Fruit growers with narrow rows need a battery-electric, ride-on harvest trolley with a lifting platform. One picker stands on it with the crates, drives it along the row, rises to the upper branches and steers from the platform at any height. It replaces ladders and the carrying of full crates.

It works outdoors on soft, wet grass with ruts, in rain, dust and fruit juice, and must not tear the turf when it turns. The farm's 24 V charger refills it overnight. If power fails, a person on the ground must be able to bring the picker down.

It is a middle-priced machine: growers compare it with a hand cart and a ladder, but expect years of use. The maker is a small farm-machinery shop that works in welded steel. The volume pays for no dies or moulds, and two people do the assembly.

| Target | Value |
|---|---|
| Yearly volume | 200 |
| Payload, picker included | 240 kg |
| Platform rise | 780 mm |
| Floor height, lowered | 700 mm at most |
| Width in transit | 1,000 mm at most |
| Floor width at work, for crates beside the picker | 1,100 mm at least, 50 kg on each side |
| Length, steering straight | 1,850 mm at most |
| Empty mass, for the farm trailer | 650 kg at most |
| Travel speed, lowered | 2.6 km/h |
| Travel speed, raised | 1 km/h at most |
| Slope, loaded and lowered | 15% |
| Ground out of level, raised | 3 degrees |
| Time to rise | 12 s at most |
| One charge | 5 km and 200 lifts |
| Guard height above the floor when raised | 1,100 mm |
| Sideways push on a guard | 500 N |
| Load on a step | 1,000 N |

The designer's answer:

## What the row and the load demand

I allow 560 kg for the machine, so 800 kg all-up. On a 15% slope, gravity takes 800 × 9.81 × 0.148 = 1.16 kN. Soft grass, at a rolling resistance of a tenth of the weight, takes another 0.78 kN. The drive must push with 1.94 kN.

The lift carries 240 kg of payload and about 140 kg of deck, column and arms. Starting from the folded position is its hardest moment.

The floor must be wider at work than in transit, so part of it has to move.

## Choosing the layout

| Question | Option | Verdict |
|---|---|---|
| Running gear | Four wheels | A driven tyre at 2 bar under 2.6 kN stands on 130 cm². Loses on wet grass. |
| | Full-length tracks | With 1 m on the ground, turning takes 0.6 × 7.85 kN × 1 m / 4 = 1.2 kN·m, or 2.1 kN a side at 570 mm gauge. It also tears the turf. |
| | Two steered wheels, two short rear tracks | Each belt has 280 × 120 mm = 336 cm² down, and the wheels steer. Chosen. |
| Lift | Front mast | 240 kg standing 800 mm behind it bends it with 1.9 kN·m. |
| | Two-stage scissor | With arms as long and at the same start angle, it stacks another 150 mm: floor at 755 mm, over the limit. |
| | Single scissor | Floor at 605 mm. Chosen. |
| Wider floor | Fixed wide deck | Breaks the transit width. |
| | Hinged side flaps | 265 mm each, upright in transit. Chosen. |

## Getting 780 mm from one scissor

The pivots are 1,200 mm apart along each arm. The arms swing from 7 to 51 degrees, and the deck rises from 605 to 1,385 mm.

At lift-off the cylinder's lever about the chassis pivot is 236 mm, while the deck rises 1,190 mm per radian. The force is 380 × 9.81 × 1,190 / 236 = 18.8 kN. A 50 mm bore needs 96 bar for that, before friction. The relief valve is sealed at 115 bar, or 22.5 kN. At 2.5 l/min the 178 mm stroke takes 8.4 s.

The arms are 40 × 60 × 4 mm tube. With the payload at the deck's rear edge, the deck rollers carry 2.8 kN lowered and 4.4 kN raised; square to the arms that is 2.8 kN both times. At the push tube, 685 mm away, this and the centre pin's share give about 2.0 kN·m. One arm alone would see about 200 MPa, against 355 MPa for S355.

A hose-burst valve sits in the cylinder's port. A knob on the rear wall pulls the lowering valve open without power.

## Driving on short tracks

The seven-pocket sprocket moves the 56 mm pitch belt 392 mm a turn, which is a pitch radius of 62.4 mm. The slope needs 1.94 kN × 62.4 mm / 2 = 61 N·m a side. A 1,500 W motor at 2,800 rpm through a 25:1 worm at 80% gives 100 N·m, 190 N·m at peak, and 112 rpm.

The peak belt pull of 3.0 kN puts about 4.5 kN on the 6206 bearing beside the sprocket, before the belt's own tension. Its static rating is 11 kN. Spring brakes close at rest or when power fails.

## Steering that follows the deck

The handlebar rises with the deck; the axle does not. A 17 mm hexagon shaft stays on the chassis, and a sleeve under the steering tube slides along it. Powered steering would need an actuator and a position sensor for a job that two hands can do. A pull of 60 N·m twists the shaft to about 65 MPa.

The shaft's housing floats 3 mm each way until the column has been lowered over it, then it is bolted tight. Welded frames need that freedom.

Two drag links turn a relay on the axle, and two tie rods turn the knuckles. Full lock is 45 degrees at the bar and 32 to 34 degrees at the wheels. I take 2 kN as a front wheel's load, doubled in a rut. A 2 kN blow, 75 mm from the kingpin, loads a tie rod with 1.9 kN when the wheels are straight. At full lock the rod's force is higher, but it bends the levers no more.

## Keeping picker and crates aboard

Hoops beside the picker slide up 250 mm and rest on their thumb screws' collars. Crates stand outside them on the flaps, where nothing holds them yet: the flaps' outer lips point down. Each flap needs an upstand or a strap before crates ride up. The flaps' heels bear on the deck sides, and a gas spring with a friction brake holds each flap where it is set.

The rails' inner legs are solid 20 mm bar. A 500 N push inward, 549 mm above the socket, gives 350 MPa at the socket's mouth, if one leg takes it all; the hollow rear leg would see 400 MPa, past its yield. A push outward lands on the clamp bolt instead, and gives about 750 MPa at its hole. Before anyone is lifted, legs and sockets must be made strong enough for rails of full height, where the same push bends them twice as hard. The gate opens inward only.

The floor stands 605 mm above the ground, too high for one stride with a crate. A rear step beside the switch panel, 300 mm up, halves the climb to the gate. It is a folded 8 mm plate, 170 mm wide and 150 mm deep, on four M8 bolts. A load of 1,000 N on its outer edge bends the fold with 142 N·m, or about 80 MPa. The bolts sit toward one side, so I count only 100 mm of the width there, less two holes: 146 N·m then gives about 170 MPa.

## Energy, leads and interlocks

Five kilometres at 0.78 kN is 1.1 kWh, or 1.7 kWh at 65% efficiency. 200 lifts at 45 A add 0.5 kWh. Four 6 V, 200 Ah lead-acid batteries hold 4.8 kWh, so a day uses about half. They weigh 116 kg and lie low.

The 12 mm control cable runs down the column and along the scissor arms, with slack at the pivots. The hydraulic hose leaves the barrel on an elbow. Switchgear stands in a closed box at the rear.

A relay board stops travel while the deck moves and allows only 0.8 km/h when it is up. Raised and tilted past 3 degrees, the machine can only lower.

## What 200 a year allows

| Pieces | Material | Process and what it asks |
|---|---|---|
| Chassis, axle, arms, deck frame | S355 tube | Sawn, drilled, welded; M8 and M10 threads come from welded bosses, welded nuts or rivet nuts |
| Scissor lugs, steering levers, track plates | S355 plate, 8 and 10 mm | Laser-cut flat outlines; scissor lugs reamed in line after welding |
| Roller channels | S355, 6 mm | Folded, 7.5 mm inner radius |
| Rear step | S355, 8 mm | Laser-cut and folded, 15 mm inner radius |
| Column, console, guards | S235 sheet, 2 mm | Laser-cut and folded |
| Hoops, rails, gate, handlebar | S355 tube and bar | Bent, welded |
| Bosses, stubs, hubs, track rollers | S355 or S235 | Turned |
| Pins, roller axles, drive shafts | C45, zinc plated | Turned |
| Steering shaft | 42CrMo4 hexagon | Sawn, cross-drilled |
| Lift rollers, steering guides | Acetal | Turned |
| Deck sheet | Aluminium 5052-H32, 4 mm | Laser-cut, riveted |

Belts, wheels, gearmotors, cylinder, power unit, controllers and switches are bought.

## Building it and getting back in

1. Weld and coat the frames; fit the front axle and steering.
2. Pin in the cylinder, then slide the scissor and deck into the channels from behind.
3. Bolt on the track frame. Hang each belt with its sprocket, then put in the rollers and tension it.
4. Fit the battery tray, rear tray, guards, side bars and rear step.
5. Lower the column over the steering shaft; add hoops, flaps, rails and gate.

For service, a hinged prop holds the empty deck 755 mm up, so the batteries pass under the arms.

## Check against the brief

| Target | Verdict |
|---|---|
| 200 a year, no dies or moulds | Met |
| 240 kg | Lifting force met as drawn: 96 bar before friction, 115 available; to be tested with the higher, heavier guards |
| Rise; lowered floor | Floor met: 605 mm. The roller stops allow 780 mm, but the limit switch, drawn 2 mm from the arm, senses at 12 mm and cuts the pump about 11 mm of rise too early; it must be set further back |
| Transit width | Met: 868 mm over the upright flaps' heels |
| Working width | Met: 1,278 mm; 50 kg on a flap to be tested |
| Length | Met: 1,783 mm, instrument pod to rear step; the higher front frame has 67 mm left |
| Mass | To be weighed: 500 kg is the design figure, the pieces may add up to 560 |
| Speeds | Met: 2.6 and 0.8 km/h |
| 15% slope | Torque met; grip on wet grass to be tested |
| No torn turf in turns | To be tested |
| 3 degrees, raised | To be tested. With the payload at the deck's rear edge, about 95 kg·m tips it and 225 kg·m holds it; wind and side pulls come on top |
| Rise time | Met: 8.4 s |
| One charge | To be tested; estimate 2.2 of 4.8 kWh |
| 24 V charging; lowering without power | Lowering met by the rear knob. A day's 2.2 kWh takes about 4 hours at the socket's 25 A, before losses; the farm charger's current must be asked |
| Guard height | Missed: only the hoops reach it, at 1,136 mm. The front frame stands 865 mm above the floor, the gate 620 and the side rails 555 |
| 500 N on a guard | Missed by the side rails: pushed outward, any one leg of a rail would pass 700 MPa at its clamp bolt's hole, about twice S355's yield, and a push at the front end falls almost wholly on the first leg. Hoops, gate and front frame to be tested at full height |
| 1,000 N on a step | Rung met at 64 MPa, rear step at about 170; the rung's brackets to be tested |
| Middle price | Not costed |
| Assembly by two people | To be tried: the battery tray goes up with 127 kg of batteries and power unit on it, so they need a lifting table, and a hoist for the scissor and deck |
| Rain, dust, juice; years of use | Not shown. Controllers and cable entry are IP65, but motors, brakes, pump and foot switch still need a rating, and the arms' welds a fatigue sum at 200 lifts a charge |

The low rails let crates pass over the side, but a picker who steps back from the hoops can fall over them or over the gate. Side rails, gate and front frame must all be extended to 1,100 mm above the floor before a picker rides up, the front frame with room for hands on the turning handlebar. At full lock a brake lever's tip reaches 169 mm ahead of the pod; with 25 mm for the fingers and a 25 mm tube, a frame in front of it would add 219 mm to the length. Even without the rear step only 175 mm would be to spare, so the frame must pass over the hands, or the handlebar must become shorter. Picker and rear crates must then come in over the rear step and through the gate, which needs a floor kept clear for its inward swing. The model doesn't have these changes yet: it still shows the low side rails, gate and front frame, and the rails' weak legs and sockets. The track plates and the rollers' outer bars hang 52 mm above the ground beside the belts, so deep ruts will touch them first. That is still open: growers must say how deep their ruts are, and plates and bars may have to become shallower.

design.py (build123d, millimetres) builds the pieces and their assembly, and ends with product, the parts list, where each made piece names the folder of its shop programs. Its other words: bodies: what moves as one, the first standing still; joins: how the copies of a body hold; joints: a tree, each at 0 in the pose drawn; stops: copies that meet at the end of a range; loops: pins that close a linkage; couples: gears, screws, belts and cables; rolls: how it runs on the floor; cables: drawn only; order: each copy with the way it comes from, and how far; show: about six seconds of the product at work; along: threaded on before the wire is fixed; carries: the load of its use; yearly: how many are made in a year; spec: the ratings, loads, sizes and flows of such a product; drives: what moves each axis; tools: tool points with their payload. Part 1 of 5:

FILE: design.py
"""Half-track electric orchard lift platform.

It is laid out with x from the apron to the rear and its left ("near") side at -y, and then parked with the apron toward -y.
"""
from math import acos, asin, atan2, cos, degrees, hypot, radians, sin, sqrt

from build123d import *


SIDES = NEAR, FAR = -1, 1
X, Y, Z = Vector(1, 0, 0), Vector(0, 1, 0), Vector(0, 0, 1)
PARKED = 90  # about z
UP = (Align.CENTER, Align.CENTER, Align.MIN)
LEAD_IN = 0.5
PITCH = {3: 0.5, 4: 0.7, 5: 0.8, 6: 1, 8: 1.25, 10: 1.5, 12: 1.75, 16: 2}
CLEAR = {3: 3.4, 4: 4.5, 5: 5.5, 6: 6.6, 8: 9, 10: 11}
RIVET_HOLE, PANEL_HOLE, CABLE_HOLE = 5, 22.3, 25  # 4.8 blind rivets, 22 mm panel switches, grommets
THIN, SHEET, PLATE, THICK = 2, 3, 8, 10  # sheet and plate thicknesses
WELD_FIT = 0.2  # play of a piece that is welded into a hole
NUT_HOLE, NUT_HEAD = {5: 7, 8: 11}, {5: 1, 8: 1.5}  # blind rivet nuts: the hole, and the head that the screwed piece sits on

# Tube sections: width, height, wall
BEAM, FRONT_CROSS, CROSS = (50, 100, 4), (60, 100, 4), (40, 100, 4)
ARM, TIE, PUSH_TUBE, LOW_CROSS = (40, 60, 4), (40, 40, 3), (60, 60, 5), (40, 80, 4)
DECK_SIDE, DECK_FRONT, DECK_CROSS = (50, 90, 3), (25, 90, 2), (40, 90, 3)
POST, SLEEVE, RUNG, SHAFT_COVER = (25, 25, 2), (30, 30, 2), (20, 20, 2), (50, 40, 2)

# Chassis
LENGTH, HALF = 1600, 360
BEAM_LOW = 350
BEAM_TOP, BEAM_Z = BEAM_LOW + BEAM[1], BEAM_LOW + BEAM[1] / 2
BEAM_Y, INSIDE = HALF - BEAM[0] / 2, HALF - BEAM[0]
BEAM_END = LENGTH - SHEET
FRONT_CROSS_X, REAR_CROSS_X = SHEET + FRONT_CROSS[0] / 2, BEAM_END - CROSS[0] / 2
VENT_X, VENT_Z, VENT_D = 442, 423, 12
APRON_TOP, APRON_R, APRON_DEEP, APRON_NOTCH = 648, 70, 35, (66, 23)
LEG_X, BELLY = 472, 104
LEG_FRONT, LEG_INSIDE = LEG_X - ARM[0] / 2, HALF - ARM[1]
MUD_INSIDE, MUD_OUTSIDE, MUD_Z, GUSSET, GUSSET_Y = 100, 347, (BEAM_LOW + BELLY) / 2, (75, 65), HALF - 2 * ARM[2] - SHEET / 2
MUD_SCREW_Y, MUD_SCREW_PITCH = 340, 118
MUD_SCREWS = [(MUD_SCREW_Y, MUD_Z + k * MUD_SCREW_PITCH / 2) for k in SIDES]
MUD_SCREWS += [(MUD_INSIDE + 15, BELLY + LOW_CROSS[1] / 2)]
LAMP_X, LAMP_Y, LAMP, LAMP_SCREWS = 28, 165, (30, 104, 24), 120
BUFFER_Y, BUFFER_D, BUFFER_H = 150, 40, 30

# Front axle and steering
AXLE_X, WHEEL_Z, WHEEL_Y, TYRE_W = 215, 160, 325, 90
AXLE_TOP, AXLE_POST_Y, KINGPIN_Y = WHEEL_Z + ARM[1] / 2, 185, 250
POST_FOOT, POST_FOOT_Y, U_BOLT_Y, U_BOLT_LEGS, U_BOLT_PROUD = (72, 78, 6), 173, 145, ARM[0] + 8.4, 19
BOSS_D, KINGPIN_D, KINGPIN_BOSS = 40, 20, 70
BRONZE = (20, 26, 20, 32, 3)  # flanged bush: bore, outside, length, flange, its thickness
SHIM = (28, 20, 1)  # DIN 988; packs of 0.2 to 2 take up what the knuckle's bends and welds leave
CLEVIS_IN, CLEVIS_WEB, CLEVIS_W = KINGPIN_BOSS / 2 + BRONZE[4] + SHIM[2] + 0.1, 32, 50
KINGPIN_GRIP = 2 * CLEVIS_IN + 3 * PLATE
LINK_Z = WHEEL_Z + CLEVIS_IN + PLATE  # underside of the steering arms and the relay arm
STEER_ARM, RELAY_ARM, LOCK = (80, 12), 60, 45  # reach forward and outward; full lock of the handlebar, which gives the wheels 32 degrees
STOP_Y, STOP_D, STOP_L, RELAY_BOSS = 45, 16, 88, (30, 68)
HUB_IN, HUB_L, HUB_D, HUB_FLANGE, HUB_FACE, WHEEL_PCD = 296, 56, 60, 110, 335, 85
RIM_DISC, STUB_THREAD = 4, 24
CRANK_Z, CRANK_Y = 278, 45
ROD_END_W, ROD_END_REACH, ROD_END_IN, LINK_D, ROD_THREAD = 14, 43, 16, 12, 27
HEX, HEX_LOW, HEX_TOP, HEX_PIN_Z, HEX_PIN_D = 17, 145, 1490, 315, 6
HEX_FIT, HEX_SLIDE, HEX_CLEAR = 0.1, 0.2, 20.5  # play in the hub and in the sliding sleeve; a bore that clears the corners
HOUSING_D, HOUSING_PROUD = 36, 4
HOUSING_FLANGE, HOUSING_BOLT_Y, HOUSING_FLOAT = (50, 170, 6), 70, 3  # the housing finds its place under the lowered column before it is bolted tight
LARGE_WASHER = (28, 10.5, 4)  # DIN 6340 M10, hardened: it bridges the wide hole

# Scissor lift
PIVOT_X, LOW_Z, HIGH_Z, ARM_HALF, ARM_END, LIFT = 285, 400, 550, 600, 32, 780
FOLDED, RAISED = (degrees(asin((HIGH_Z - LOW_Z + rise) / (2 * ARM_HALF))) for rise in (0, LIFT))
ROLLER_X, ROLLER_X_RAISED = (PIVOT_X + 2 * ARM_HALF * cos(radians(a)) for a in (FOLDED, RAISED))
MID_X, MID_Z = (PIVOT_X + ROLLER_X) / 2, (LOW_Z + HIGH_Z) / 2
PIN_D, RUN, PRESS = 25, 0.04, 0.04  # pins; running clearance and interference, both on the shaft
PIN_HEAD, PIN_SCREW_AT, PIN_NOTCH = 38, 21, 10.5  # the head of an M6 screw in the lug stands in the notch, and keeps the pin from turning
BUSH, EYE_BUSH = (25, 28, 21.5, 35, 1.5), (28, 25, 25)  # PTFE-lined: flanged in the arms, plain in the cylinder's eyes
BOSS_L = 46
EYE_W = BOSS_L + 2 * BUSH[4]
OUTER_Y = 245
INNER_Y = OUTER_Y - EYE_W - 0.5
FORK = EYE_W / 2 + 0.5  # from an arm's middle to its lugs
TIE_AT, PUSH_AT, PUSH_DROP = 480, -85, 58  # along an arm from its middle; the rod's eye below the arm's line
LIFT_ROLLER_D, LIFT_ROLLER_W, LIFT_ROLLER_Y = 60, 22, 274
CHANNEL_T, CHANNEL_W, CHANNEL_PLAY = 6, 39, 1.5  # the play lies at the flange that carries no load
CHANNEL_HALF, CHANNEL_OFF = (LIFT_ROLLER_D + CHANNEL_PLAY) / 2 + CHANNEL_T, CHANNEL_PLAY / 2 - 0.1
CHANNEL_X0, CHANNEL_X1 = ROLLER_X_RAISED - LIFT_ROLLER_D / 2, ROLLER_X + 12
CHANNEL_L = round(CHANNEL_X1 - CHANNEL_X0)
SENSOR_D, SENSOR_L, SENSOR_NOSE, SENSOR_BRACKET = 18, 55, 20, (32, 6)  # the nose stands ahead of the bracket; the bracket's width and thickness
LIMIT_AT, DOWN_AT = (25, 2), (560, 4)  # along an outer arm from its roller, and the gap to its underside: raised to the stop, and folded
RAM_X, RAM_Z, RAM_EYE_W, RAM_CLOSED = 440, 215, 30, 405
RAM_FORK = RAM_EYE_W / 2 + 0.5
PROP_X, PROP_Z, PROP_L, PROP_TAIL, PROP_SHOULDER = 259, 378, 890, 14, (12, 30)  # holds the deck 755 up, so that the batteries pass under the arms
PROP_WASHER, PROP_REST, PROP_REST_TOP = (24, 13, 2.5), (30, 30, PLATE), 440
PROP_Y, PROP_REST_X = INSIDE - PROP_WASHER[2] - POST[0] / 2, AXLE_X + CROSS[0] / 2
TIES_AT = (-330, -200)  # cable ties along the near arms

# Tracks
TRACK_X, TRACK_Y, TRACK_W = 1185, 285, 120
WHEEL_R, BELT_T, TREAD_H, BELT_LINKS, SPROCKET_TEETH = 55, 15, 12, 20, 7
IDLER_Z, IDLER_DX, SPROCKET_Z = WHEEL_R + BELT_T + TREAD_H, 140, 257
IDLERS = (-IDLER_DX, 0, IDLER_DX)
LUG_W, LUG_H, LUG_GAP = 28, 18, 36  # drive lugs, and their way through rollers and sprocket
IDLER_W, PLATE_Y, TRACK_BAR_Y, TRACK_BAR = 96, 195, 352, (340, 60)
PLATE_OUT = PLATE_Y + THICK
TRACK_CROSS_DX, TRACK_CROSS_L, SPREADER = 140, 710, (-100, 160)
THREAD_BOSS, ACCESS_HOLE = (20, 20), 18  # diameter and length; the way in for a screw's head
AXLE_FOOT_D, AXLE_LAND, AXLE_BOLT, AXLE_THREAD = 50, (28, 1), 16, 23  # the land bears on a bearing's inner ring, and the foot covers its seal
AXLE_PLAY, AXLE_WASHER = 0.5, (30, 17, 3)  # what the outer bolt takes up to clamp the bearings; ISO 7089 M16
SLACK, TAKE_UP, PLATE_TAIL, TENSION_BLOCK, TENSION_ROD = 6, 16, 200, (16, 16, 24), 70  # the rear axle's way forward and aft
SPROCKET_T, SPROCKET_HUB_D, SPROCKET_W = 20, 50, LUG_GAP + 2 * PLATE
DRIVE_FLANGE, DRIVE_PCD, DRIVE_PILOT, PILOT_DEEP, BEARING_Y, DRIVE_OUT = 115, 95, 70, 5, 244, 255
GEAR_Y, GEAR_W, GEAR_CENTRES, RATIO = 131.5, 112, 63, 25  # size 063 worm reducer
SHAFT_IN = GEAR_Y - GEAR_W / 2 + 1
KEY, KEY_SEAT, KEY_DEEP, SEAL = (8, 7, 40), 7.97, 4, (52, 35, 7)  # DIN 6885 A key in a P9 seat, DIN 3760 seal
KEYS = ((GEAR_Y, 25), (TRACK_Y, 30))  # place, and the shaft's diameter there
KEYWAY_TOP, END_THREAD = 18.3, 20  # in the 30 mm hub; depth of the M10 threads in shaft ends
BEARING_FIT = 0.02  # N7 seats for the outer rings
B6204, B6206 = (20, 47, 14, 28.6), (30, 62, 16, 40)  # bore, outside, width, inner ring

# Battery tray, rear box, guards and side bars
TRAY_X0, TRAY_X1, TRAY_Y, TRAY_BOLTS, TONGUE = 495, 880, 315, (540, 690, 840), (1040, 180)
TRAY_FLOOR, TRAY_TOP, TRAY_RIB = BELLY + SHEET, BEAM_LOW - NUT_HEAD[8], (45, 5)
BATTERY, BATTERY_X, BATTERY_Y, BATTERY_GAP = (180, 260, 250), 688, 175, 9
PUMP_X, PUMP_Z, PUMP_PORT_Z, PUMP_BOLTS = 965, 195, 230, 82
BOX_X0, BOX_LOW, BOX_BOLTS, BOX_BOLT_Z, BOX_SCREWS, BOX_SCREW_Z = 1432, 118, (-200, 0, 200), 375, (1465, 1565), 136
BOX_FLOOR, BOX_X1, GUARD_Y = BOX_LOW + THIN, BEAM_END + NUT_HEAD[8], HALF + NUT_HEAD[8]
BOX_Y = GUARD_Y - NUT_HEAD[5]
REAR_STEP, REAR_STEP_R, REAR_STEP_Y, REAR_STEP_TOP, REAR_LAP = (150, 170, PLATE), 15, -310, 300, 442  # depth, width and thickness; the lap is the upper end of its back
REAR_STEP_BOLTS = [(y, z) for y in (-290, -240) for z in (BOX_BOLT_Z, 425)]
CONTROLLER_AT, CONTACTOR_AT, FUSE_AT, TILT_AT, RAIL_AT = (1520, 275), (1566, 60), (1562, 150), (1562, -160), (1570, -43)
FOOT_SCREWS = 36  # pitch of the two screws under each of these
RAIL_WAYS, WAY_PITCH = 20, 6  # of the terminal rail
HOOD_X, HOOD_Y, HOOD_TOP = 1524, 220, 345  # the closed switch box on the rear tray
HATCH, HATCH_Z, HATCH_SCREW, HATCH_RIM, HATCH_TAPE = (380, 160), 240, 15, 24, (8, 1.5)  # its screws and its panel reach beyond the opening
HATCH_SCREWS = [(j * (HATCH[0] / 2 + HATCH_SCREW), k * (HATCH[1] / 2 + HATCH_SCREW)) for j in (-1, 0, 1) for k in (-1, 0, 1) if j or k]
PANEL_AT, KNOB_AT = ((-170, 285), (-120, 285), (160, 205), (160, 285)), (265, 315)  # stop, lift, charging socket, isolator; lowering by hand
ENTRY_AT, ENTRY_HOLE = (-8, 300), (196, 26)  # of the cable entry plate
ENTRIES = {  # place across the machine and the lead's diameter
    "near controller": (-94, 6), "minus": (-82, 6), "lamps": (-70, 5), "limit switch": (-58, 4), "trunk": (-40, 12), "solenoid": (-22, 5), "valve": (-10, 6),
    "deck switch": (2, 4), "far controller": (14, 6), "near power": (29, 9), "pump": (44, 9), "far power": (59, 9), "battery": (77, 13),
}
GUARD_TOP = 380
FRONT_GUARD = ((963, GUARD_TOP), (963, 266), (930, 186), (930, 118), (966, 110), (1135, 355), (1135, GUARD_TOP))
REAR_GUARD = ((1250, GUARD_TOP), (1250, 354), (1428, BOX_LOW), (LENGTH, BOX_LOW), (LENGTH, GUARD_TOP))
BAR_D, BAR_WALL, BAR_HOLE, BAR_Z, BAR_X0, BAR_X1 = 22, 4, 8.5, 372, 184, 1470
PLUG_HEAD = 3  # of the plugs in the ends of bars and rails
BAR_Y = GUARD_Y + THIN + BAR_D / 2
PLAIN_BOLTS, FRONT_GUARD_BOLTS, REAR_GUARD_BOLTS = (240, 500, 780), (985, 1110), (1275, 1415)
BAR_BOLTS = PLAIN_BOLTS + FRONT_GUARD_BOLTS + REAR_GUARD_BOLTS
LOW_BAR_D, LOW_BAR_R, LOW_BAR_DROP, LOW_BAR_LEAN, LOW_BAR_X = 16, 32, 74, 25, (205, 1450)
TREAD_Y, TREAD_Z = BAR_Y + LOW_BAR_DROP * sin(radians(LOW_BAR_LEAN)), BAR_Z - LOW_BAR_DROP * cos(radians(LOW_BAR_LEAN))
STEP_X, STEP_L, STEP_D, STEP_T, STEP_LOW, STRUT_DX, STRUT_Z = 718, 345, 25, 5, (342, 172), 14, 232
STEP_PLATE_DX, STEP_WALL = STEP_L / 2 - 10, (STEP_D - LOW_BAR_D) / 2
LOW_BAR_L = (STEP_X - STEP_L / 2 - LOW_BAR_X[0] + 30, LOW_BAR_X[1] - STEP_X - STEP_L / 2 + 30)

# Deck and front frame
DECK, DECK_T, DECK_END = 605, 4, 1610
DECK_UNDER = DECK - DECK_T
DECK_LOW, DECK_Z = DECK_UNDER - DECK_SIDE[1], DECK_UNDER - DECK_SIDE[1] / 2
COLUMN_X, COLUMN_W, HEAD_LOW, HEAD_TOP, HEAD_R = 55, 425, 1340, 1470, 50
STEER_X = COLUMN_X - SHAFT_COVER[1] / 2
POST_X, POST_Y = COLUMN_X + THIN + POST[0] / 2, HALF - POST[0] / 2
POST_BACK, DECK_X0 = POST_X + POST[0] / 2, POST_X + SLEEVE[0] / 2
SOCKET_SCREW_Z, POST_LOW = 562, 515
DOG, POST_SCREW = (6, 4), 35  # the point of a rail's clamp bolt stands in a hole of the leg; a post's screw passes one wall and bears on the other
JOIST_X, DECK_REAR_X = (620, 980), DECK_END - DECK_CROSS[0] / 2
DECK_RIVETS = (130, 480, 830, 1180, 1530)
RUNG_Z, RUNG_L = (670, 1015), POST_Y - POST[0] / 2 - COLUMN_W / 2
HEAD_BAR_Z, TOP_BAR_Z = HEAD_LOW + POST[1] / 2, HEAD_TOP - POST[1] / 2
HEAD_RIVETS = [(s * y, z) for s in SIDES for y, z in ((130, HEAD_BAR_Z), (POST_Y, HEAD_BAR_Z), (130, TOP_BAR_Z), (290, TOP_BAR_Z))]
COVER_LOW, COVER_TOP, COVER_CAP = 552, 1358, (60, 40, 12)
STEER_TUBE_D, GUIDE_D, GUIDE_FLANGE, COLLAR = 25, 30, 3, (38, 14)
DRIVE_SLEEVE = (34, 62, 15)  # outside, length, the tube's seat
SLEEVE_TOP = COVER_LOW - COVER_CAP[2] - GUIDE_FLANGE - 0.3
HANDLE_Z, HANDLE_D, HANDLE_MID, HANDLE_SWEEP, HANDLE_ARM, HANDLE_R = 1545, 22, 90, 15, 228, 60
STEM, STEM_BOLT, STEM_HOLE = (32, 48, 42), 22, 8.2  # outside, length, bore's depth
STEM_LOW = HANDLE_Z - HANDLE_D / 2 - STEM[1]
STEER_TUBE_LOW, STEER_TUBE_TOP = SLEEVE_TOP - DRIVE_SLEEVE[2], STEM_LOW + STEM[2]
POD, POD_AHEAD, POD_Z, POD_SCREW_Y = (50, 120, 32), 42, 1526, 35
CONSOLE_W, CONSOLE_BACK, CONSOLE_LOW, CONSOLE_TOP = 380, 180, 1345, 1462
CONSOLE_SCREW_X, CONSOLE_SCREW_Z, CONSOLE_LUG = 100, (1375, 1432), 32
CONSOLE_TAPE, CONSOLE_SQUEEZE = (10, 5), 1.5  # foam between the console's rim and its front plate
CONSOLE_X0, CONSOLE_SIDE = POST_BACK + THIN + CONSOLE_TAPE[1] - CONSOLE_SQUEEZE, CONSOLE_W / 2 + THIN
CONSOLE_MID, CONSOLE_PLATE = (CONSOLE_LOW + CONSOLE_TOP) / 2, (2 * (CONSOLE_SIDE + NUT_HEAD[5] - WELD_FIT), CONSOLE_TOP - CONSOLE_LOW + 8)
SWITCH_X, SWITCH_YS, STOP_AT = 135, (-115, -65, -15), (-160, 1385)  # key, lift and direction on top; the stop faces the driver, below the handlebar's sweep
BOARD, BOARD_HOLES, BOARD_AT, STANDOFF = (160, 70, 1.6), (150, 60), (105, 1403), 10
PLUGS = {"trunk": (30, -24), "foot switch": (-32, -24), "handlebar": (-10, 24), "stop and key": (59, 24), "lift and direction": (31, 24)}  # on the board
DUCT, DUCT_X = (50, 62), 101
CONSOLE_IN_X, CONSOLE_IN_Y, CONSOLE_IN_Z = 107, 40, 1385  # cable entries below and behind
GLANDS = {20: (25, 27, 8, 13, 26, 6), 12: (15, 21, 7, 7, 18, 5)}  # by thread: across flats, height, thread's length, bore; the lock nut's across flats and height
PEDAL_AT, PEDAL_SCREWS = (315, 130), 122

# Hoops, flaps, rails and gate
HOOP_Y, HOOP_X1, HOOP_D, HOOP_R, HOOP_TOP, HOOP_LOW = HALF + SLEEVE[0] / 2, 695, 25, 50, 1478, 950
HOOP_SLEEVE, HOOP_POST_TOP, HOOP_SCREW_Z, HOOP_RISE, HOOP_SLOT = (868, 1424), 1385, 1128, 260, 7
HOOP_BOSS, THUMB_SCREW = (12, 20), 16
HOOP_SEAT, HOOP_SEAT_UP = 12.2, 250  # the thumb screw's collar is screwed into this seat, and carries the raised hoop
HOOP_SLOT_AT, HOOP_SLOT_L = HOOP_SCREW_Z + (HOOP_RISE - sum(HOOP_SLEEVE)) / 2, HOOP_RISE + 6
HOOP_SEAT_AT = HOOP_SCREW_Z + HOOP_SEAT_UP - sum(HOOP_SLEEVE) / 2
FLAP_X0, FLAP_X1, FLAP_W, FLAP_LIP, FLAP_UP, FLAP_ROD = 92.5, 657, 265, 22, 14, 12
FLAP_Y, FLAP_Z, FLAP_X = HALF + FLAP_UP, DECK - FLAP_UP, (FLAP_X0 + FLAP_X1) / 2
FLAP_ANGLE = {NEAR: 22, FAR: 90}  # above level
CHEEK_T, FLAP_LUG_T, FLAP_PLAY, HEEL = 6, 5, 0.2, 60
WAVE_WASHER = (19, 13, 3.1)  # as fitted; it stands 6.3 high when free, and takes up the coats and the welded lugs' scatter
FLAP_RIBS = (120, FLAP_W - THIN - RUNG[0] / 2)
FLAP_L, LUG_X0, LUG_X1 = FLAP_X1 - FLAP_X0 - 2 * CHEEK_T, FLAP_X0 - FLAP_PLAY - FLAP_LUG_T, FLAP_X1 + WAVE_WASHER[2] + FLAP_LUG_T
FLAP_TUBE, FLAP_ROD_THREAD, FLAP_ROD_KEY = (2 * (FLAP_UP - THIN), 2), 18, (6, 8)  # a hexagon socket in the rod's front end
STRUT_ON_FLAP, STRUT_FOOT_OUT, STRUT_FOOT_Z, BALL_RISE = (155, -22), 12, 519, 9  # the gas spring presses the upright flap home on a lever of 15
RAIL_D, RAIL_R, ROD_D, RAIL_LOW, RAIL_MID, RAIL_TOP = 20, 40, 12, 520, 870, 1150
RAIL_SOCKET, RAIL_BORE = (25, 25, 2), 21  # square bar and its corner radius; it is drilled, so that a leg bears on a round seat
RAIL_X0, RAIL_LEGS, RAIL_X1, RAIL_Y = 730, (850, 1220), 1590, HALF + RAIL_SOCKET[1] / 2
RAIL_WALL, GATE_WALL, HOOP_WALL = 4, 3, 2.5  # the rails' legs are solid
RAIL_SOCKETS = (*RAIL_LEGS, RAIL_X1)
GATE_X, GATE_TOP, GATE_ROD_Z, GATE_BAR_Y = 1624, 1215, 905, 120
GATE_LOW = DECK + RAIL_D / 2 + 4  # the bottom bar stands just above the deck, not level with it, so that the gate swings inward
HINGE_X, HINGE_Z, HINGE_D, HINGE_L, HINGE_LIP = 1603, (740, 1040), 20, 120, 2
GATE_MID, HINGE_REACH = (GATE_LOW + GATE_TOP) / 2, (RAIL_D + HINGE_D) / 2 + HINGE_LIP
HINGE_Y = RAIL_Y - sqrt(HINGE_REACH**2 - (HINGE_X - RAIL_X1) ** 2)
GATE_Y = HINGE_Y - sqrt(HINGE_REACH**2 - (GATE_X - HINGE_X) ** 2)
LATCH_PLATE, LATCH_CASE, LATCH_SCREWS = (50, 64, 6), (46, 26, 24), (26, 42)
LATCH_BOLT, LATCH_OUT, LATCH_TAIL, LATCH_TRAVEL = (14, 12), 42, 28, 20  # its section, and how far it stands out of the case at each end
LATCH_X, LATCH_Y, LATCH_Z = GATE_X - LATCH_PLATE[2] / 2, RAIL_D / 2 + LATCH_PLATE[0] / 2 - GATE_Y, GATE_ROD_Z + (ROD_D + LATCH_PLATE[1]) / 2
BOLT_UP = LATCH_X - RAIL_X1 - RAIL_D / 2 - 1 - LATCH_BOLT[1] / 2  # the bolt snaps in 1 behind the near rail's last leg
GATE_STOP_Z, GATE_STOP_W, GATE_STOP_HOOK = 958, 15, 12  # the hook reaches past the middle of that leg, in front of it


# ---------------------------------------------------------------- features that many pieces share
def boss(start, along, d, length, mode=Mode.ADD):
    with Locations(Plane(Vector(start), z_dir=Vector(along))):
        Cylinder(d / 2, length, align=UP, mode=mode)


def hole(start, along, d, depth):
    boss(start, along, d, depth, Mode.SUBTRACT)


def tapped(start, along, d, depth):
    """A blind thread, drilled three pitches deeper."""
    hole(start, along, d, depth)
    hole(start, along, round(d - PITCH[d] + 0.01, 1), depth + 3 * PITCH[d])


def holes(points, d):
    """Round holes in the open sketch."""
    with Locations(*points):
        Circle(d / 2, mode=Mode.SUBTRACT)


def block(x0, x1, y0, y1, z0, z1, mode=Mode.ADD):
    with Locations(((x0 + x1) / 2, (y0 + y1) / 2, (z0 + z1) / 2)):
        Box(abs(x1 - x0), abs(y1 - y0), abs(z1 - z0), mode=mode)


def outline(points, mode=Mode.ADD):
    """A polygon in the open sketch, whichever way round its corners are given."""
    points = [tuple(p)[:2] for p in points]
    area = sum(a[0] * b[1] - b[0] * a[1] for a, b in zip(points, points[1:] + points[:1]))
    Polygon(*(points if area > 0 else points[::-1]), align=None, mode=mode)


def link(a, ra, b, rb):
    """Two circles and the web between their tangents, in the open sketch."""
    a, b = Vector(a), Vector(b)
    turn = degrees(acos((ra - rb) / (b - a).length))
    left, right = ((b - a).normalized().rotate(Axis.Z, k * turn) for k in SIDES)
    outline([a + left * ra, b + left * rb, b + right * rb, a + right * ra])
    for centre, r in ((a, ra), (b, rb)):
        with Locations(centre):
            Circle(r)


def box_tube(section, length):
    """Rectangular tube along X, centred on the origin."""
    w, h, wall = section
    with BuildSketch(Plane.YZ) as cut:
        RectangleRounded(w, h, 2 * wall)
        RectangleRounded(w - 2 * wall, h - 2 * wall, wall, mode=Mode.SUBTRACT)
    extrude(cut.sketch, length / 2, both=True)


def round_tube(d, wall, length):
    """Round tube, or rod if there is no wall, along X and centred on the origin."""
    boss(-X * length / 2, X, d, length)
    if wall:
        hole(-X * length / 2, X, d - 2 * wall, length)


def bent_tube(corners, radius, d, wall, square=False):
    """Tube bent in the XY plane through the corners of its centre line."""
    with BuildLine() as path:
        FilletPolyline(*corners, radius=radius)
    with BuildSketch(Plane(corners[0], x_dir=Z, z_dir=Vector(corners[1]) - Vector(corners[0]))) as cut:
        if square:
            RectangleRounded(d, d, 2 * wall)
            RectangleRounded(d - 2 * wall, d - 2 * wall, wall, mode=Mode.SUBTRACT)
        else:
            Circle(d / 2)
            Circle(d / 2 - wall, mode=Mode.SUBTRACT)
    sweep(cut.sketch, path.wire())


def folded(corners, t, r, plane=Plane.XY):
    """Section of a sheet with square bends of inner radius r. The corners lie on one face, the metal to their left."""
    corners = [Vector(p) for p in corners]
    lefts = [Z.cross((b - a).normalized()) for a, b in zip(corners, corners[1:])]
    other = [p + n * t for p, n in zip(corners, [lefts[0], *(m + n for m, n in zip(lefts, lefts[1:])), lefts[-1]])]
    with BuildSketch(plane) as section:
        outline(corners + other[::-1])
        for k in range(1, len(corners) - 1):
            outer, inner = (corners[k], other[k])[:: 1 if lefts[k - 1].cross(lefts[k]).Z > 0 else -1]
            for corner, radius in ((outer, r + t), (inner, r)):
                fillet(section.vertices().sort_by_distance(corner)[0], radius)
    return section.sketch


def flange(a, b, out, up, t, height):
    """A square flange on the edge a-b of a sheet's face; it stands height above that face, with a bend radius of t."""
    a, b, out = Vector(a), Vector(b), Vector(out).normalized()
    plane = Plane(a, x_dir=out, z_dir=out.cross(up))
    extrude(folded([(-t, -t), (2 * t, -t), (2 * t, height)], t, t, plane), (b - a).length, dir=b - a)


def turned(outside, inside=(), edge=LEAD_IN):
    """A turned body along Z from 0: steps of (diameter, length) outside and in the bore, with lead-ins at both ends."""

    def side(steps, way):
        points, z = [], 0
        for d, length in steps:
            points += [(d / 2, z), (d / 2, z + length)]
            z += length
        (r0, _), (r1, _) = points[0], points[-1]
        return [(r0 + way * edge, 0), (r0, edge), *points[1:-1], (r1, z - edge), (r1 + way * edge, z)] if edge else points

    length = sum(step[1] for step in outside)
    with BuildSketch(Plane.XZ) as half:
        outline(side(outside, -1) + (side(inside, 1) if inside else [(0, 0), (0, length)])[::-1])
    revolve(half.sketch, Axis.Z)


def hexagon(across, z0, z1, mode=Mode.ADD):
    with BuildSketch(Plane.XY.offset(z0)) as flats:
        RegularPolygon(across / 2, 6, major_radius=False)
    extrude(flats.sketch, z1 - z0, mode=mode)


CIRCLIPS = {20: (1.2, 19), 25: (1.2, 23.9)}  # DIN 471: thickness, groove


def clip_end(d, tail=2.5):
    """The steps of a circlip groove and the land beyond it."""
    return [(CIRCLIPS[d][1], CIRCLIPS[d][0] + 0.1), (d - RUN, tail)]


def plain_tube(section, length):
    with BuildPart() as tube:
        box_tube(section, length)
    return tube.part


def plain_round(d, wall, length):
    with BuildPart() as tube:
        round_tube(d, wall, length)
    return tube.part


def plain_plate(w, h, t, r):
    with BuildPart() as plate:
        with BuildSketch():
            RectangleRounded(w, h, r)
        extrude(amount=t)
    return plate.part


def plain_ring(d, bore, length):
    with BuildPart() as ring:
        turned([(d, length)], [(bore, length)])
    return ring.part


def weld_boss(size, thread, edge):
    """A tapped boss; its chamfer takes the weld, which is dressed flush."""
    with BuildPart() as insert:
        turned([size], edge=edge)
        hole((0, 0, 0), Z, thread, size[1])
    return insert.part


HEAD_T = 4


def headed_pin(d, grip, seat=0):
    """The seat under the head is pressed into its lug, so that the pin turns in its bushes only."""
    with BuildPart() as pin:
        turned([(d + 7, HEAD_T), *([(d + PRESS, seat)] if seat else []), (d - RUN, grip + 0.2 - seat), *clip_end(d, 3)], edge=1)
    return pin.part


def locked_pin(grip):
    """It slides into its lugs by hand, and out again when its bushes are renewed."""
    with BuildPart() as pin:
        turned([(PIN_HEAD, HEAD_T), (PIN_D - RUN, grip + 0.2), *clip_end(PIN_D, 3)], edge=1)
        hole(X * PIN_SCREW_AT, Z, PIN_NOTCH, HEAD_T)
    return pin.part


def foam_frame(w, h, tape):
    with BuildPart() as frame:
        with BuildSketch():
            Rectangle(w, h)
            Rectangle(w - 2 * tape[0], h - 2 * tape[0], mode=Mode.SUBTRACT)
        extrude(amount=tape[1])
    return frame.part


# ---------------------------------------------------------------- chassis
def side_beam(s):
    mid, (w, h, wall) = LENGTH / 2, BEAM
    with BuildPart() as beam:
        box_tube(BEAM, LENGTH - 2 * SHEET)
        for x in BAR_BOLTS:
            hole((x - mid, s * w / 2, BAR_Z - BEAM_Z), -s * Y, NUT_HOLE[8], wall)
        hole((VENT_X - mid, s * w / 2, VENT_Z - BEAM_Z), -s * Y, VENT_D, wall)
        for x in TRAY_BOLTS:
            hole((x - mid, 0, -h / 2), Z, NUT_HOLE[8], wall)
        for k in SIDES:
            hole((TRACK_X + k * TRACK_CROSS_DX - mid, 0, -h / 2), Z, THREAD_BOSS[0] + WELD_FIT, wall)
        if s == FAR:
            hole((PROP_X - mid, -w / 2, PROP_Z - BEAM_Z), Y, THREAD_BOSS[0] + WELD_FIT, wall)
    return beam.part


def make_near_beam():
    return side_beam(NEAR)


def make_far_beam():
    return side_beam(FAR)


def make_thread_boss():  # for the track frame, the steering housing and the service prop
    return weld_boss(THREAD_BOSS, 10, 2.5)


def make_front_cross_member():
    w, h, wall = FRONT_CROSS
    with BuildPart() as tube:
        box_tube(FRONT_CROSS, 2 * INSIDE)
        hole((0, FRONT_CROSS_X - STEER_X, h / 2), -Z, HOUSING_D + 2 * HOUSING_FLOAT, h)
        for s in SIDES:
            hole((s * HOUSING_BOLT_Y, FRONT_CROSS_X - STEER_X, -h / 2), Z, THREAD_BOSS[0] + WELD_FIT, wall)
        for y in (s * LAMP_Y + k * LAMP_SCREWS / 2 for s in SIDES for k in SIDES):
            hole((y, FRONT_CROSS_X - LAMP_X, -h / 2), Z, 4, wall)
    return tube.part


def make_axle_cross_member():
    return plain_tube(CROSS, 2 * INSIDE)


def make_service_prop():
    length = PROP_L + PROP_TAIL
    with BuildPart() as prop:
        box_tube(POST, length)
        hole((PROP_TAIL - length / 2, POST[0] / 2, 0), -Y, PROP_SHOULDER[0] + 0.2, POST[0])
    return prop.part


def make_prop_rest():
    return plain_plate(*PROP_REST, 3)


def make_rear_cross_member():
    w, h, wall = CROSS
    with BuildPart() as tube:
        box_tube(CROSS, 2 * INSIDE)
        for y in BOX_BOLTS:
            hole((y, -w / 2, BOX_BOLT_Z - BEAM_Z), Y, NUT_HOLE[8], wall)
        for y, z in REAR_STEP_BOLTS:
            hole((y, -w / 2, z - BEAM_Z), Y, NUT_HOLE[8], wall)
        for s in SIDES:
            hole((s * BUFFER_Y, 0, h / 2), -Z, NUT_HOLE[8], wall)
    return tube.part


def make_beam_cap():
    return plain_plate(BEAM[0], BEAM[1], SHEET, 2 * BEAM[2])


def make_apron():
    with BuildPart() as apron:
        with BuildSketch() as face:
            Rectangle(2 * HALF, APRON_TOP - BEAM_LOW, align=(Align.CENTER, Align.MIN))
            fillet(face.vertices().group_by(Axis.Y)[-1], APRON_R)
        extrude(amount=SHEET)
    return apron.part


def make_apron_rim():
    high, deep = APRON_TOP - BEAM_TOP, APRON_DEEP - SHEET
    with BuildPart() as rim:
        extrude(folded([(HALF, 0), (HALF, high), (-HALF, high), (-HALF, 0)], SHEET, APRON_R - SHEET), deep)
        block(-APRON_NOTCH[0] / 2, APRON_NOTCH[0] / 2, high - SHEET, high, deep - APRON_NOTCH[1], deep, Mode.SUBTRACT)  # the shaft cover rises here
    return rim.part


def make_leg():
    with BuildPart() as leg:
        box_tube(ARM, BEAM_LOW - BELLY)
        for y, z in MUD_SCREWS[:2]:
            hole((z - MUD_Z, -ARM[0] / 2, y - LEG_INSIDE - ARM[1] / 2), Y, 6, ARM[2])
    return leg.part


def make_low_cross_member():
    with BuildPart() as tube:
        box_tube(LOW_CROSS, 2 * LEG_INSIDE)
        for s in SIDES:
            hole((s * MUD_SCREWS[2][0], LOW_CROSS[0] / 2, 0), -Y, 6, LOW_CROSS[2])
    return tube.part


def make_mud_plate():
    with BuildPart() as plate:
        with BuildSketch():
            with Locations(((MUD_INSIDE + MUD_OUTSIDE) / 2, 0)):
                RectangleRounded(MUD_OUTSIDE - MUD_INSIDE, BEAM_LOW - BELLY - 8, 3)
            holes([(y, z - MUD_Z) for y, z in MUD_SCREWS], CLEAR[6])
        extrude(amount=SHEET)
    return plate.part


def make_leg_gusset():
    with BuildPart() as gusset:
        with BuildSketch():
            outline([(0, 0), (-GUSSET[0], 0), (-GUSSET[0], -8), (-8, -GUSSET[1]), (0, -GUSSET[1])])
        extrude(amount=SHEET)
    return gusset.part


def make_keel_plate():  # ties the cylinder's foot to the axle beam and the low cross member
    nose, face, top = AXLE_X + ARM[0] / 2 - RAM_X, LEG_FRONT - RAM_X, BELLY + LOW_CROSS[1] - RAM_Z
    with BuildPart() as keel:
        with BuildSketch():
            outline([(nose, WHEEL_Z - 22 - RAM_Z), (face, BELLY + 8 - RAM_Z), (face, top), (face + 34, top), (face + 34, top + 12), (0, 10), (-8, 25), (nose, WHEEL_Z + 22 - RAM_Z)])
            Circle(27)
            holes([(0, 0)], PIN_D)
            holes([(-PIN_SCREW_AT, 0)], 6)
        extrude(amount=THICK)
    return keel.part


def make_pivot_lug():
    reach = PIVOT_X - AXLE_X - CROSS[0] / 2
    with BuildPart() as lug:
        with BuildSketch():
            Rectangle(reach, 60, align=(Align.MAX, Align.CENTER))
            Circle(30)
            holes([(0, 0)], PIN_D)
            holes([(-PIN_SCREW_AT, 0)], 6)
        extrude(amount=PLATE)
    return lug.part


def make_roller_channel():
    corners = [(CHANNEL_W, CHANNEL_HALF), (0, CHANNEL_HALF), (0, -CHANNEL_HALF), (CHANNEL_W, -CHANNEL_HALF)]
    with BuildPart() as channel:
        extrude(folded(corners, CHANNEL_T, 1.25 * CHANNEL_T, Plane.YZ), CHANNEL_L / 2, both=True)
    return channel.part


def make_roller_stop():  # ends the lift
    return plain_plate(CHANNEL_W, 2 * CHANNEL_HALF, PLATE, 3)


def make_switch_bracket():  # holds a switch square to the underside of an outer arm
    wide, t = SENSOR_BRACKET
    with BuildPart() as bracket:
        with BuildSketch():
            Rectangle(wide, INSIDE - OUTER_Y, align=(Align.CENTER, Align.MIN))
            Circle(wide / 2)
            holes([(0, 0)], SENSOR_D)
        extrude(amount=t)
    return bracket.part


# ---------------------------------------------------------------- front axle and steering
def make_axle_beam():
    h = ARM[1]
    with BuildPart() as beam:
        box_tube(ARM, 2 * KINGPIN_Y - 16)
        hole((0, 0, h / 2), -Z, RELAY_BOSS[0] + WELD_FIT, h)
        for s in SIDES:
            hole((s * KINGPIN_Y, 0, h / 2), -Z, BOSS_D, h)  # coped to the kingpin boss
            hole((s * STOP_Y, 0, h / 2), -Z, STOP_D + WELD_FIT, h)
    return beam.part


def make_axle_post():
    return plain_tube(TIE, BEAM_LOW - AXLE_TOP - POST_FOOT[2])


def make_post_foot():
    with BuildPart() as foot:
        with BuildSketch():
            RectangleRounded(*POST_FOOT[:2], 6)
            holes([(k * U_BOLT_LEGS / 2, U_BOLT_Y - POST_FOOT_Y) for k in SIDES], CLEAR[8])
        extrude(amount=POST_FOOT[2])
    return foot.part


def make_kingpin_boss():
    return plain_ring(BOSS_D, BRONZE[1], KINGPIN_BOSS)


def make_lock_stop():
    return plain_round(STOP_D, 0, STOP_L)


def make_knuckle():
    half, web = CLEVIS_IN + PLATE, CLEVIS_WEB + PLATE
    with BuildPart() as knuckle:
        extrude(folded([(-CLEVIS_W / 2, -half), (web, -half), (web, half), (-CLEVIS_W / 2, half)], PLATE, 15, Plane.YZ), CLEVIS_W / 2, both=True)
        fillet(knuckle.edges().filter_by(Axis.Z).group_by(Axis.Y)[0], 20)
        hole((0, 0, half), -Z, KINGPIN_D, 2 * half)
        hole((0, web, 0), -Y, KINGPIN_D + WELD_FIT, PLATE)  # stub axle
    return knuckle.part


def make_steering_arm():
    with BuildPart() as arm:
        with BuildSketch():
            link((0, 0), 19, (hypot(*STEER_ARM), 0), 14)
            holes([(0, 0)], KINGPIN_D + 0.5)
            holes([(hypot(*STEER_ARM), 0)], 10.2)
        extrude(amount=PLATE)
    return arm.part


def make_kingpin():
    return headed_pin(KINGPIN_D, KINGPIN_GRIP, 2 * PLATE - 0.5)


def make_stub_axle():
    with BuildPart() as axle:
        turned([(KINGPIN_D, PLATE), (28, HUB_IN - KINGPIN_Y - CLEVIS_WEB - PLATE), (B6204[0], HUB_L - 2.5), (13, 3.5), (16, STUB_THREAD)], edge=1.2)
    return axle.part


def make_wheel_hub():
    face, seat = HUB_FACE - HUB_IN, (B6204[1] - BEARING_FIT, B6204[2])
    with BuildPart() as hub:
        turned([(HUB_D, face - THICK), (HUB_FLANGE, THICK), (HUB_D, HUB_L - face)], [seat, (41, HUB_L - 2 * B6204[2]), seat])
        with Locations((0, 0, face)), PolarLocations(WHEEL_PCD / 2, 4):
            Hole(5, THICK)
    return hub.part


def make_hub_spacer():
    return plain_ring(26, B6204[0] + 0.5, HUB_L - 2 * B6204[2])


RELAY_FOOT = WHEEL_Z - RELAY_BOSS[1] / 2
RELAY_LOW = RELAY_FOOT + RELAY_BOSS[1] + BRONZE[4]
RELAY_L = CRANK_Z + PLATE - RELAY_LOW
RELAY_GRIP = RELAY_BOSS[1] + RELAY_L + 2 * BRONZE[4]


def make_relay_boss():
    return plain_ring(RELAY_BOSS[0], KINGPIN_D, RELAY_BOSS[1])


def make_relay_pin():
    return headed_pin(KINGPIN_D, RELAY_GRIP, 12)


def make_relay_sleeve():
    return plain_ring(BOSS_D, BRONZE[1], RELAY_L)


def make_relay_arm():  # its tail meets the lock stops
    edge = [Vector(r, -STOP_D / 2).rotate(Axis.Z, 90 - LOCK) for r in (15, STOP_Y + 8)]
    with BuildPart() as arm:
        with BuildSketch():
            link((0, 0), 28, (-RELAY_ARM, 0), 14)
            outline(edge + [(STOP_Y + 3, 16), (STOP_Y + 3, -16)] + [(p.X, -p.Y) for p in edge[::-1]])
            holes([(0, 0)], BOSS_D + WELD_FIT)
            holes([(-RELAY_ARM, 0)], 10.2)
        extrude(amount=PLATE)
    return arm.part


def make_steering_crank():
    with BuildPart() as crank:
        with BuildSketch():
            for s in SIDES:
                link((0, 0), 29, (0, s * CRANK_Y), 14)
            holes([(0, 0)], BOSS_D + WELD_FIT)
            holes([(0, s * CRANK_Y) for s in SIDES], 10.2)
        extrude(amount=PLATE)
    return crank.part


def steering_rod(centres):
    length = centres - 2 * (ROD_END_REACH - ROD_END_IN)
    with BuildPart() as rod:
        turned([(10, ROD_THREAD - 3), (7.7, 3), (LINK_D, length - 2 * ROD_THREAD), (7.7, 3), (10, ROD_THREAD - 3)], edge=1)
    return rod.part


DRAG_LINK, TIE_ROD = AXLE_X - STEER_X, hypot(RELAY_ARM - STEER_ARM[0], KINGPIN_Y + STEER_ARM[1])


def make_drag_link():
    return steering_rod(DRAG_LINK)


def make_tie_rod():
    return steering_rod(TIE_ROD)


HOUSING_LOW = BEAM_LOW - HOUSING_FLANGE[2] - HOUSING_PROUD
HOUSING_L = BEAM_TOP + HOUSING_PROUD - HOUSING_LOW
HUB_SHOULDER, HEX_GRIP = HOUSING_LOW - BUSH[4] - 0.1 - CRANK_Z, 50


def make_steering_housing():
    return plain_ring(HOUSING_D, BUSH[1], HOUSING_L)


def make_housing_flange():
    with BuildPart() as plate:
        with BuildSketch():
            RectangleRounded(*HOUSING_FLANGE[:2], 12)
            holes([(0, 0)], HOUSING_D + WELD_FIT)
            holes([(0, s * HOUSING_BOLT_Y) for s in SIDES], 10 + 2 * HOUSING_FLOAT)
        extrude(amount=HOUSING_FLANGE[2])
    return plate.part


def make_steering_hub():
    steps = [(BOSS_D, HUB_SHOULDER), (PIN_D - RUN, HOUSING_L + 2 * BUSH[4] + 0.2), *clip_end(PIN_D, 3)]
    with BuildPart() as hub:
        turned(steps, [(HEX, HEX_GRIP), (HEX_CLEAR, sum(step[1] for step in steps) - HEX_GRIP)])
        hexagon(HEX + HEX_FIT, 0, HEX_GRIP, Mode.SUBTRACT)
        hole((0, BOSS_D / 2, HEX_PIN_Z - CRANK_Z), -Y, HEX_PIN_D, BOSS_D)
    return hub.part


def make_steering_shaft():
    with BuildPart() as shaft:
        hexagon(HEX, 0, HEX_TOP - HEX_LOW)
        hole((0, HEX / 2, HEX_PIN_Z - HEX_LOW), -Y, HEX_PIN_D, HEX)
    return shaft.part


def make_drive_sleeve():  # slides on the hexagon shaft as the deck rises
    d, length, seat = DRIVE_SLEEVE
    with BuildPart() as sleeve:
        turned([(d, length)], [(HEX, length - seat), (STEER_TUBE_D + WELD_FIT, seat)])
        hexagon(HEX + HEX_SLIDE, 0, length - seat, Mode.SUBTRACT)
    return sleeve.part


def make_steering_tube():
    length = STEER_TUBE_TOP - STEER_TUBE_LOW
    with BuildPart() as tube:
        round_tube(STEER_TUBE_D, THIN, length)
        hole((length / 2 - STEM[2] + STEM_BOLT, 0, STEER_TUBE_D / 2), -Z, STEM_HOLE, STEER_TUBE_D)
    return tube.part


def make_steering_guide():
    with BuildPart() as guide:
        turned([(COLLAR[0], GUIDE_FLANGE), (GUIDE_D + 0.08, COVER_CAP[2] + 4)], [(STEER_TUBE_D + 0.3, GUIDE_FLANGE + COVER_CAP[2] + 4)])
    return guide.part


def make_steering_collar():
    with BuildPart() as collar:
        turned([COLLAR], [(STEER_TUBE_D + 0.2, COLLAR[1])])
        hole((COLLAR[0] / 2, 0, COLLAR[1] / 2), -X, 6, 8)
    return collar.part


def make_stem():
    d, length, deep = STEM
    with BuildPart() as stem:
        turned([(d, length)])
        hole((0, 0, 0), Z, STEER_TUBE_D + 0.2, deep)
        hole((d / 2, 0, STEM_BOLT), -X, STEM_HOLE, d)
    return stem.part


HANDLE_END = Vector(0, HANDLE_MID) + Vector(0, HANDLE_ARM).rotate(Axis.Z, -HANDLE_SWEEP)
HANDLE_PATH = [(HANDLE_END.X, -HANDLE_END.Y), (0, -HANDLE_MID), (0, HANDLE_MID), (HANDLE_END.X, HANDLE_END.Y)]


def make_handlebar():  # 22 mm bar for motorcycle grips
    with BuildPart() as bar:
        bent_tube(HANDLE_PATH, HANDLE_R, HANDLE_D, THIN)
    return bar.part


def make_pod_plate():
    with BuildPart() as plate:
        with BuildSketch():
            with Locations((-POD_AHEAD, 0)):
                RectangleRounded(POD[0] - 6, POD[1] - 26, 8)
            link((0, 0), STEM[0] / 2 + 6, (-POD_AHEAD, 0), 20)
            holes([(0, 0)], STEM[0] + WELD_FIT)
            holes([(-POD_AHEAD, s * POD_SCREW_Y) for s in SIDES], CLEAR[5])
        extrude(amount=SHEET)
    return plate.part


# ---------------------------------------------------------------- tracks
def make_track_cross_member():
    with BuildPart() as tube:
        box_tube(ARM, TRACK_CROSS_L)
        for s in SIDES:
            hole((s * BEAM_Y, 0, ARM[1] / 2), -Z, CLEAR[10], ARM[2])
            hole((s * BEAM_Y, 0, -ARM[1] / 2), Z, ACCESS_HOLE, ARM[2])
    return tube.part


def make_track_spreader():
    return plain_tube(TIE, 2 * PLATE_Y)


def axle_holes(z, bolt):
    holes([(dx, z) for dx in IDLERS[:2]], bolt + 0.5)
    with Locations((IDLER_DX + (TAKE_UP - SLACK) / 2, z)):
        SlotCenterToCenter(SLACK + TAKE_UP, bolt + 0.5, mode=Mode.SUBTRACT)  # the rear axle slides to tension the belt


def make_track_plate():
    low, top = IDLER_Z - TRACK_BAR[1] / 2 - SPROCKET_Z, BEAM_LOW - SPROCKET_Z
    near, far = TRACK_CROSS_DX - ARM[0] / 2, TRACK_CROSS_DX + ARM[0] / 2
    front, rear = ([(foot, low), (foot, low + TRACK_BAR[1]), (far, top - ARM[1]), (near, top - ARM[1]), (near, top)] for foot in (TRACK_BAR[0] / 2, PLATE_TAIL))
    with BuildPart() as plate:
        with BuildSketch() as face:
            outline(rear + [(-x, z) for x, z in front[::-1]])
            fillet(face.vertices().group_by(Axis.Y)[0], 15)
            holes([(0, 0)], DRIVE_PILOT + 0.3)
            with PolarLocations(DRIVE_PCD / 2, 4, 45):
                Circle(CLEAR[8] / 2, mode=Mode.SUBTRACT)
            axle_holes(IDLER_Z - SPROCKET_Z, AXLE_BOLT)
        extrude(amount=THICK)
    return plate.part


def make_track_bar():
    with BuildPart() as bar:
        with BuildSketch():
            RectangleRounded(*TRACK_BAR, 15)
            axle_holes(0, 10)
        extrude(amount=PLATE)
    return bar.part


def make_tension_block():  # at the plate's tail, where a socket reaches the nut from behind
    with BuildPart() as lug:
        Box(*TENSION_BLOCK)
        hole((TENSION_BLOCK[0] / 2, 0, 0), -X, CLEAR[8], TENSION_BLOCK[0])
    return lug.part


def make_track_roller():
    rim, seat = (IDLER_W - LUG_GAP) / 2, (B6204[1] - BEARING_FIT, B6204[2])
    with BuildPart() as roller:
        turned([(2 * WHEEL_R, rim), (2 * (WHEEL_R - LUG_H - 3), LUG_GAP), (2 * WHEEL_R, rim)], [seat, (41, IDLER_W - 2 * B6204[2]), seat], edge=1)
    return roller.part


IDLER_IN, IDLER_OUT = TRACK_Y - IDLER_W / 2, TRACK_Y + IDLER_W / 2
AXLE_FOOT = IDLER_IN - PLATE_OUT


def make_roller_axle(pulled=False):
    length = TRACK_BAR_Y - AXLE_PLAY - PLATE_OUT
    with BuildPart() as axle:
        turned([(AXLE_FOOT_D, AXLE_FOOT - AXLE_LAND[1]), AXLE_LAND, (B6204[0], length - AXLE_FOOT)])
        tapped((0, 0, 0), Z, AXLE_BOLT, AXLE_THREAD)
        tapped((0, 0, length), -Z, 10, END_THREAD)
        if pulled:
            hole((0, 0, TENSION_BLOCK[1] / 2), X, 8, AXLE_FOOT_D / 2)
    return axle.part


def make_tension_axle():  # the tension screw draws its foot aft
    return make_roller_axle(True)


def make_roller_spacer():
    return plain_ring(26, B6204[0] + 0.5, IDLER_W - 2 * B6204[2])

def make_roller_collar():  # covers the outer bearing's seal
    length = TRACK_BAR_Y - IDLER_OUT
    with BuildPart() as collar:
        turned([(AXLE_FOOT_D, length - AXLE_LAND[1]), AXLE_LAND], [(B6204[0] + 0.2, length)])
    return collar.part


def make_drive_housing():
    start = PLATE_OUT - PILOT_DEEP
    with BuildPart() as housing:
        turned([(DRIVE_PILOT, PILOT_DEEP), (DRIVE_FLANGE, THICK), (76, DRIVE_OUT - PLATE_OUT - THICK)], [(B6206[1] - BEARING_FIT, BEARING_Y - start), (SEAL[0], DRIVE_OUT - BEARING_Y)])
        with Locations((0, 0, PILOT_DEEP + THICK)), PolarLocations(DRIVE_PCD / 2, 4, 45):
            Hole(CLEAR[8] / 2, THICK)
    return housing.part


def make_drive_shaft():
    gear, hub = GEAR_Y + GEAR_W / 2, TRACK_Y - SPROCKET_W / 2
    with BuildPart() as shaft:
        turned([(25 - 0.02, gear - SHAFT_IN), (B6206[0], BEARING_Y - gear), (SEAL[1], hub - BEARING_Y), (30 - 0.02, SPROCKET_W - 1)])
        tapped((0, 0, 0), Z, 10, END_THREAD + 2)
        tapped((0, 0, hub + SPROCKET_W - 1 - SHAFT_IN), -Z, 10, END_THREAD + 2)
        for y, d in KEYS:
            with BuildSketch(Plane.YZ.offset(d / 2 - KEY_DEEP)):
                with Locations((0, y - SHAFT_IN)):
                    SlotOverall(KEY[2], KEY_SEAT, rotation=90)
            extrude(amount=5, mode=Mode.SUBTRACT)
    return shaft.part


def make_sprocket_hub():
    with BuildPart() as hub:
        turned([(SPROCKET_HUB_D, SPROCKET_W)], [(30, SPROCKET_W)])
        block(0, KEYWAY_TOP, -KEY[0] / 2, KEY[0] / 2, 0, SPROCKET_W, Mode.SUBTRACT)
    return hub.part


def make_sprocket_disc():
    with BuildPart() as disc:
        with BuildSketch():
            Circle(WHEEL_R)
            holes([(0, 0)], SPROCKET_HUB_D + WELD_FIT)
        extrude(amount=PLATE)
    return disc.part


def make_sprocket():  # its pockets take the belt's drive lugs
    floor = WHEEL_R - LUG_H - 2
    with BuildSketch() as pocket:
        outline([(floor, -9), (WHEEL_R + 4, -18), (WHEEL_R + 4, 18), (floor, 9)])
        fillet(pocket.vertices().group_by(Axis.X)[0], 3)
    with BuildPart() as sprocket:
        with BuildSketch():
            Circle(WHEEL_R)
            holes([(0, 0)], SPROCKET_HUB_D + WELD_FIT)
            with PolarLocations(0, SPROCKET_TEETH):
                add(pocket.sketch, mode=Mode.SUBTRACT)
        extrude(amount=SPROCKET_T)
    return sprocket.part


def make_end_washer():
    with BuildPart() as washer:
        with BuildSketch():
            Circle(19)
            holes([(0, 0)], CLEAR[10])
        extrude(amount=STEP_T)
    return washer.part
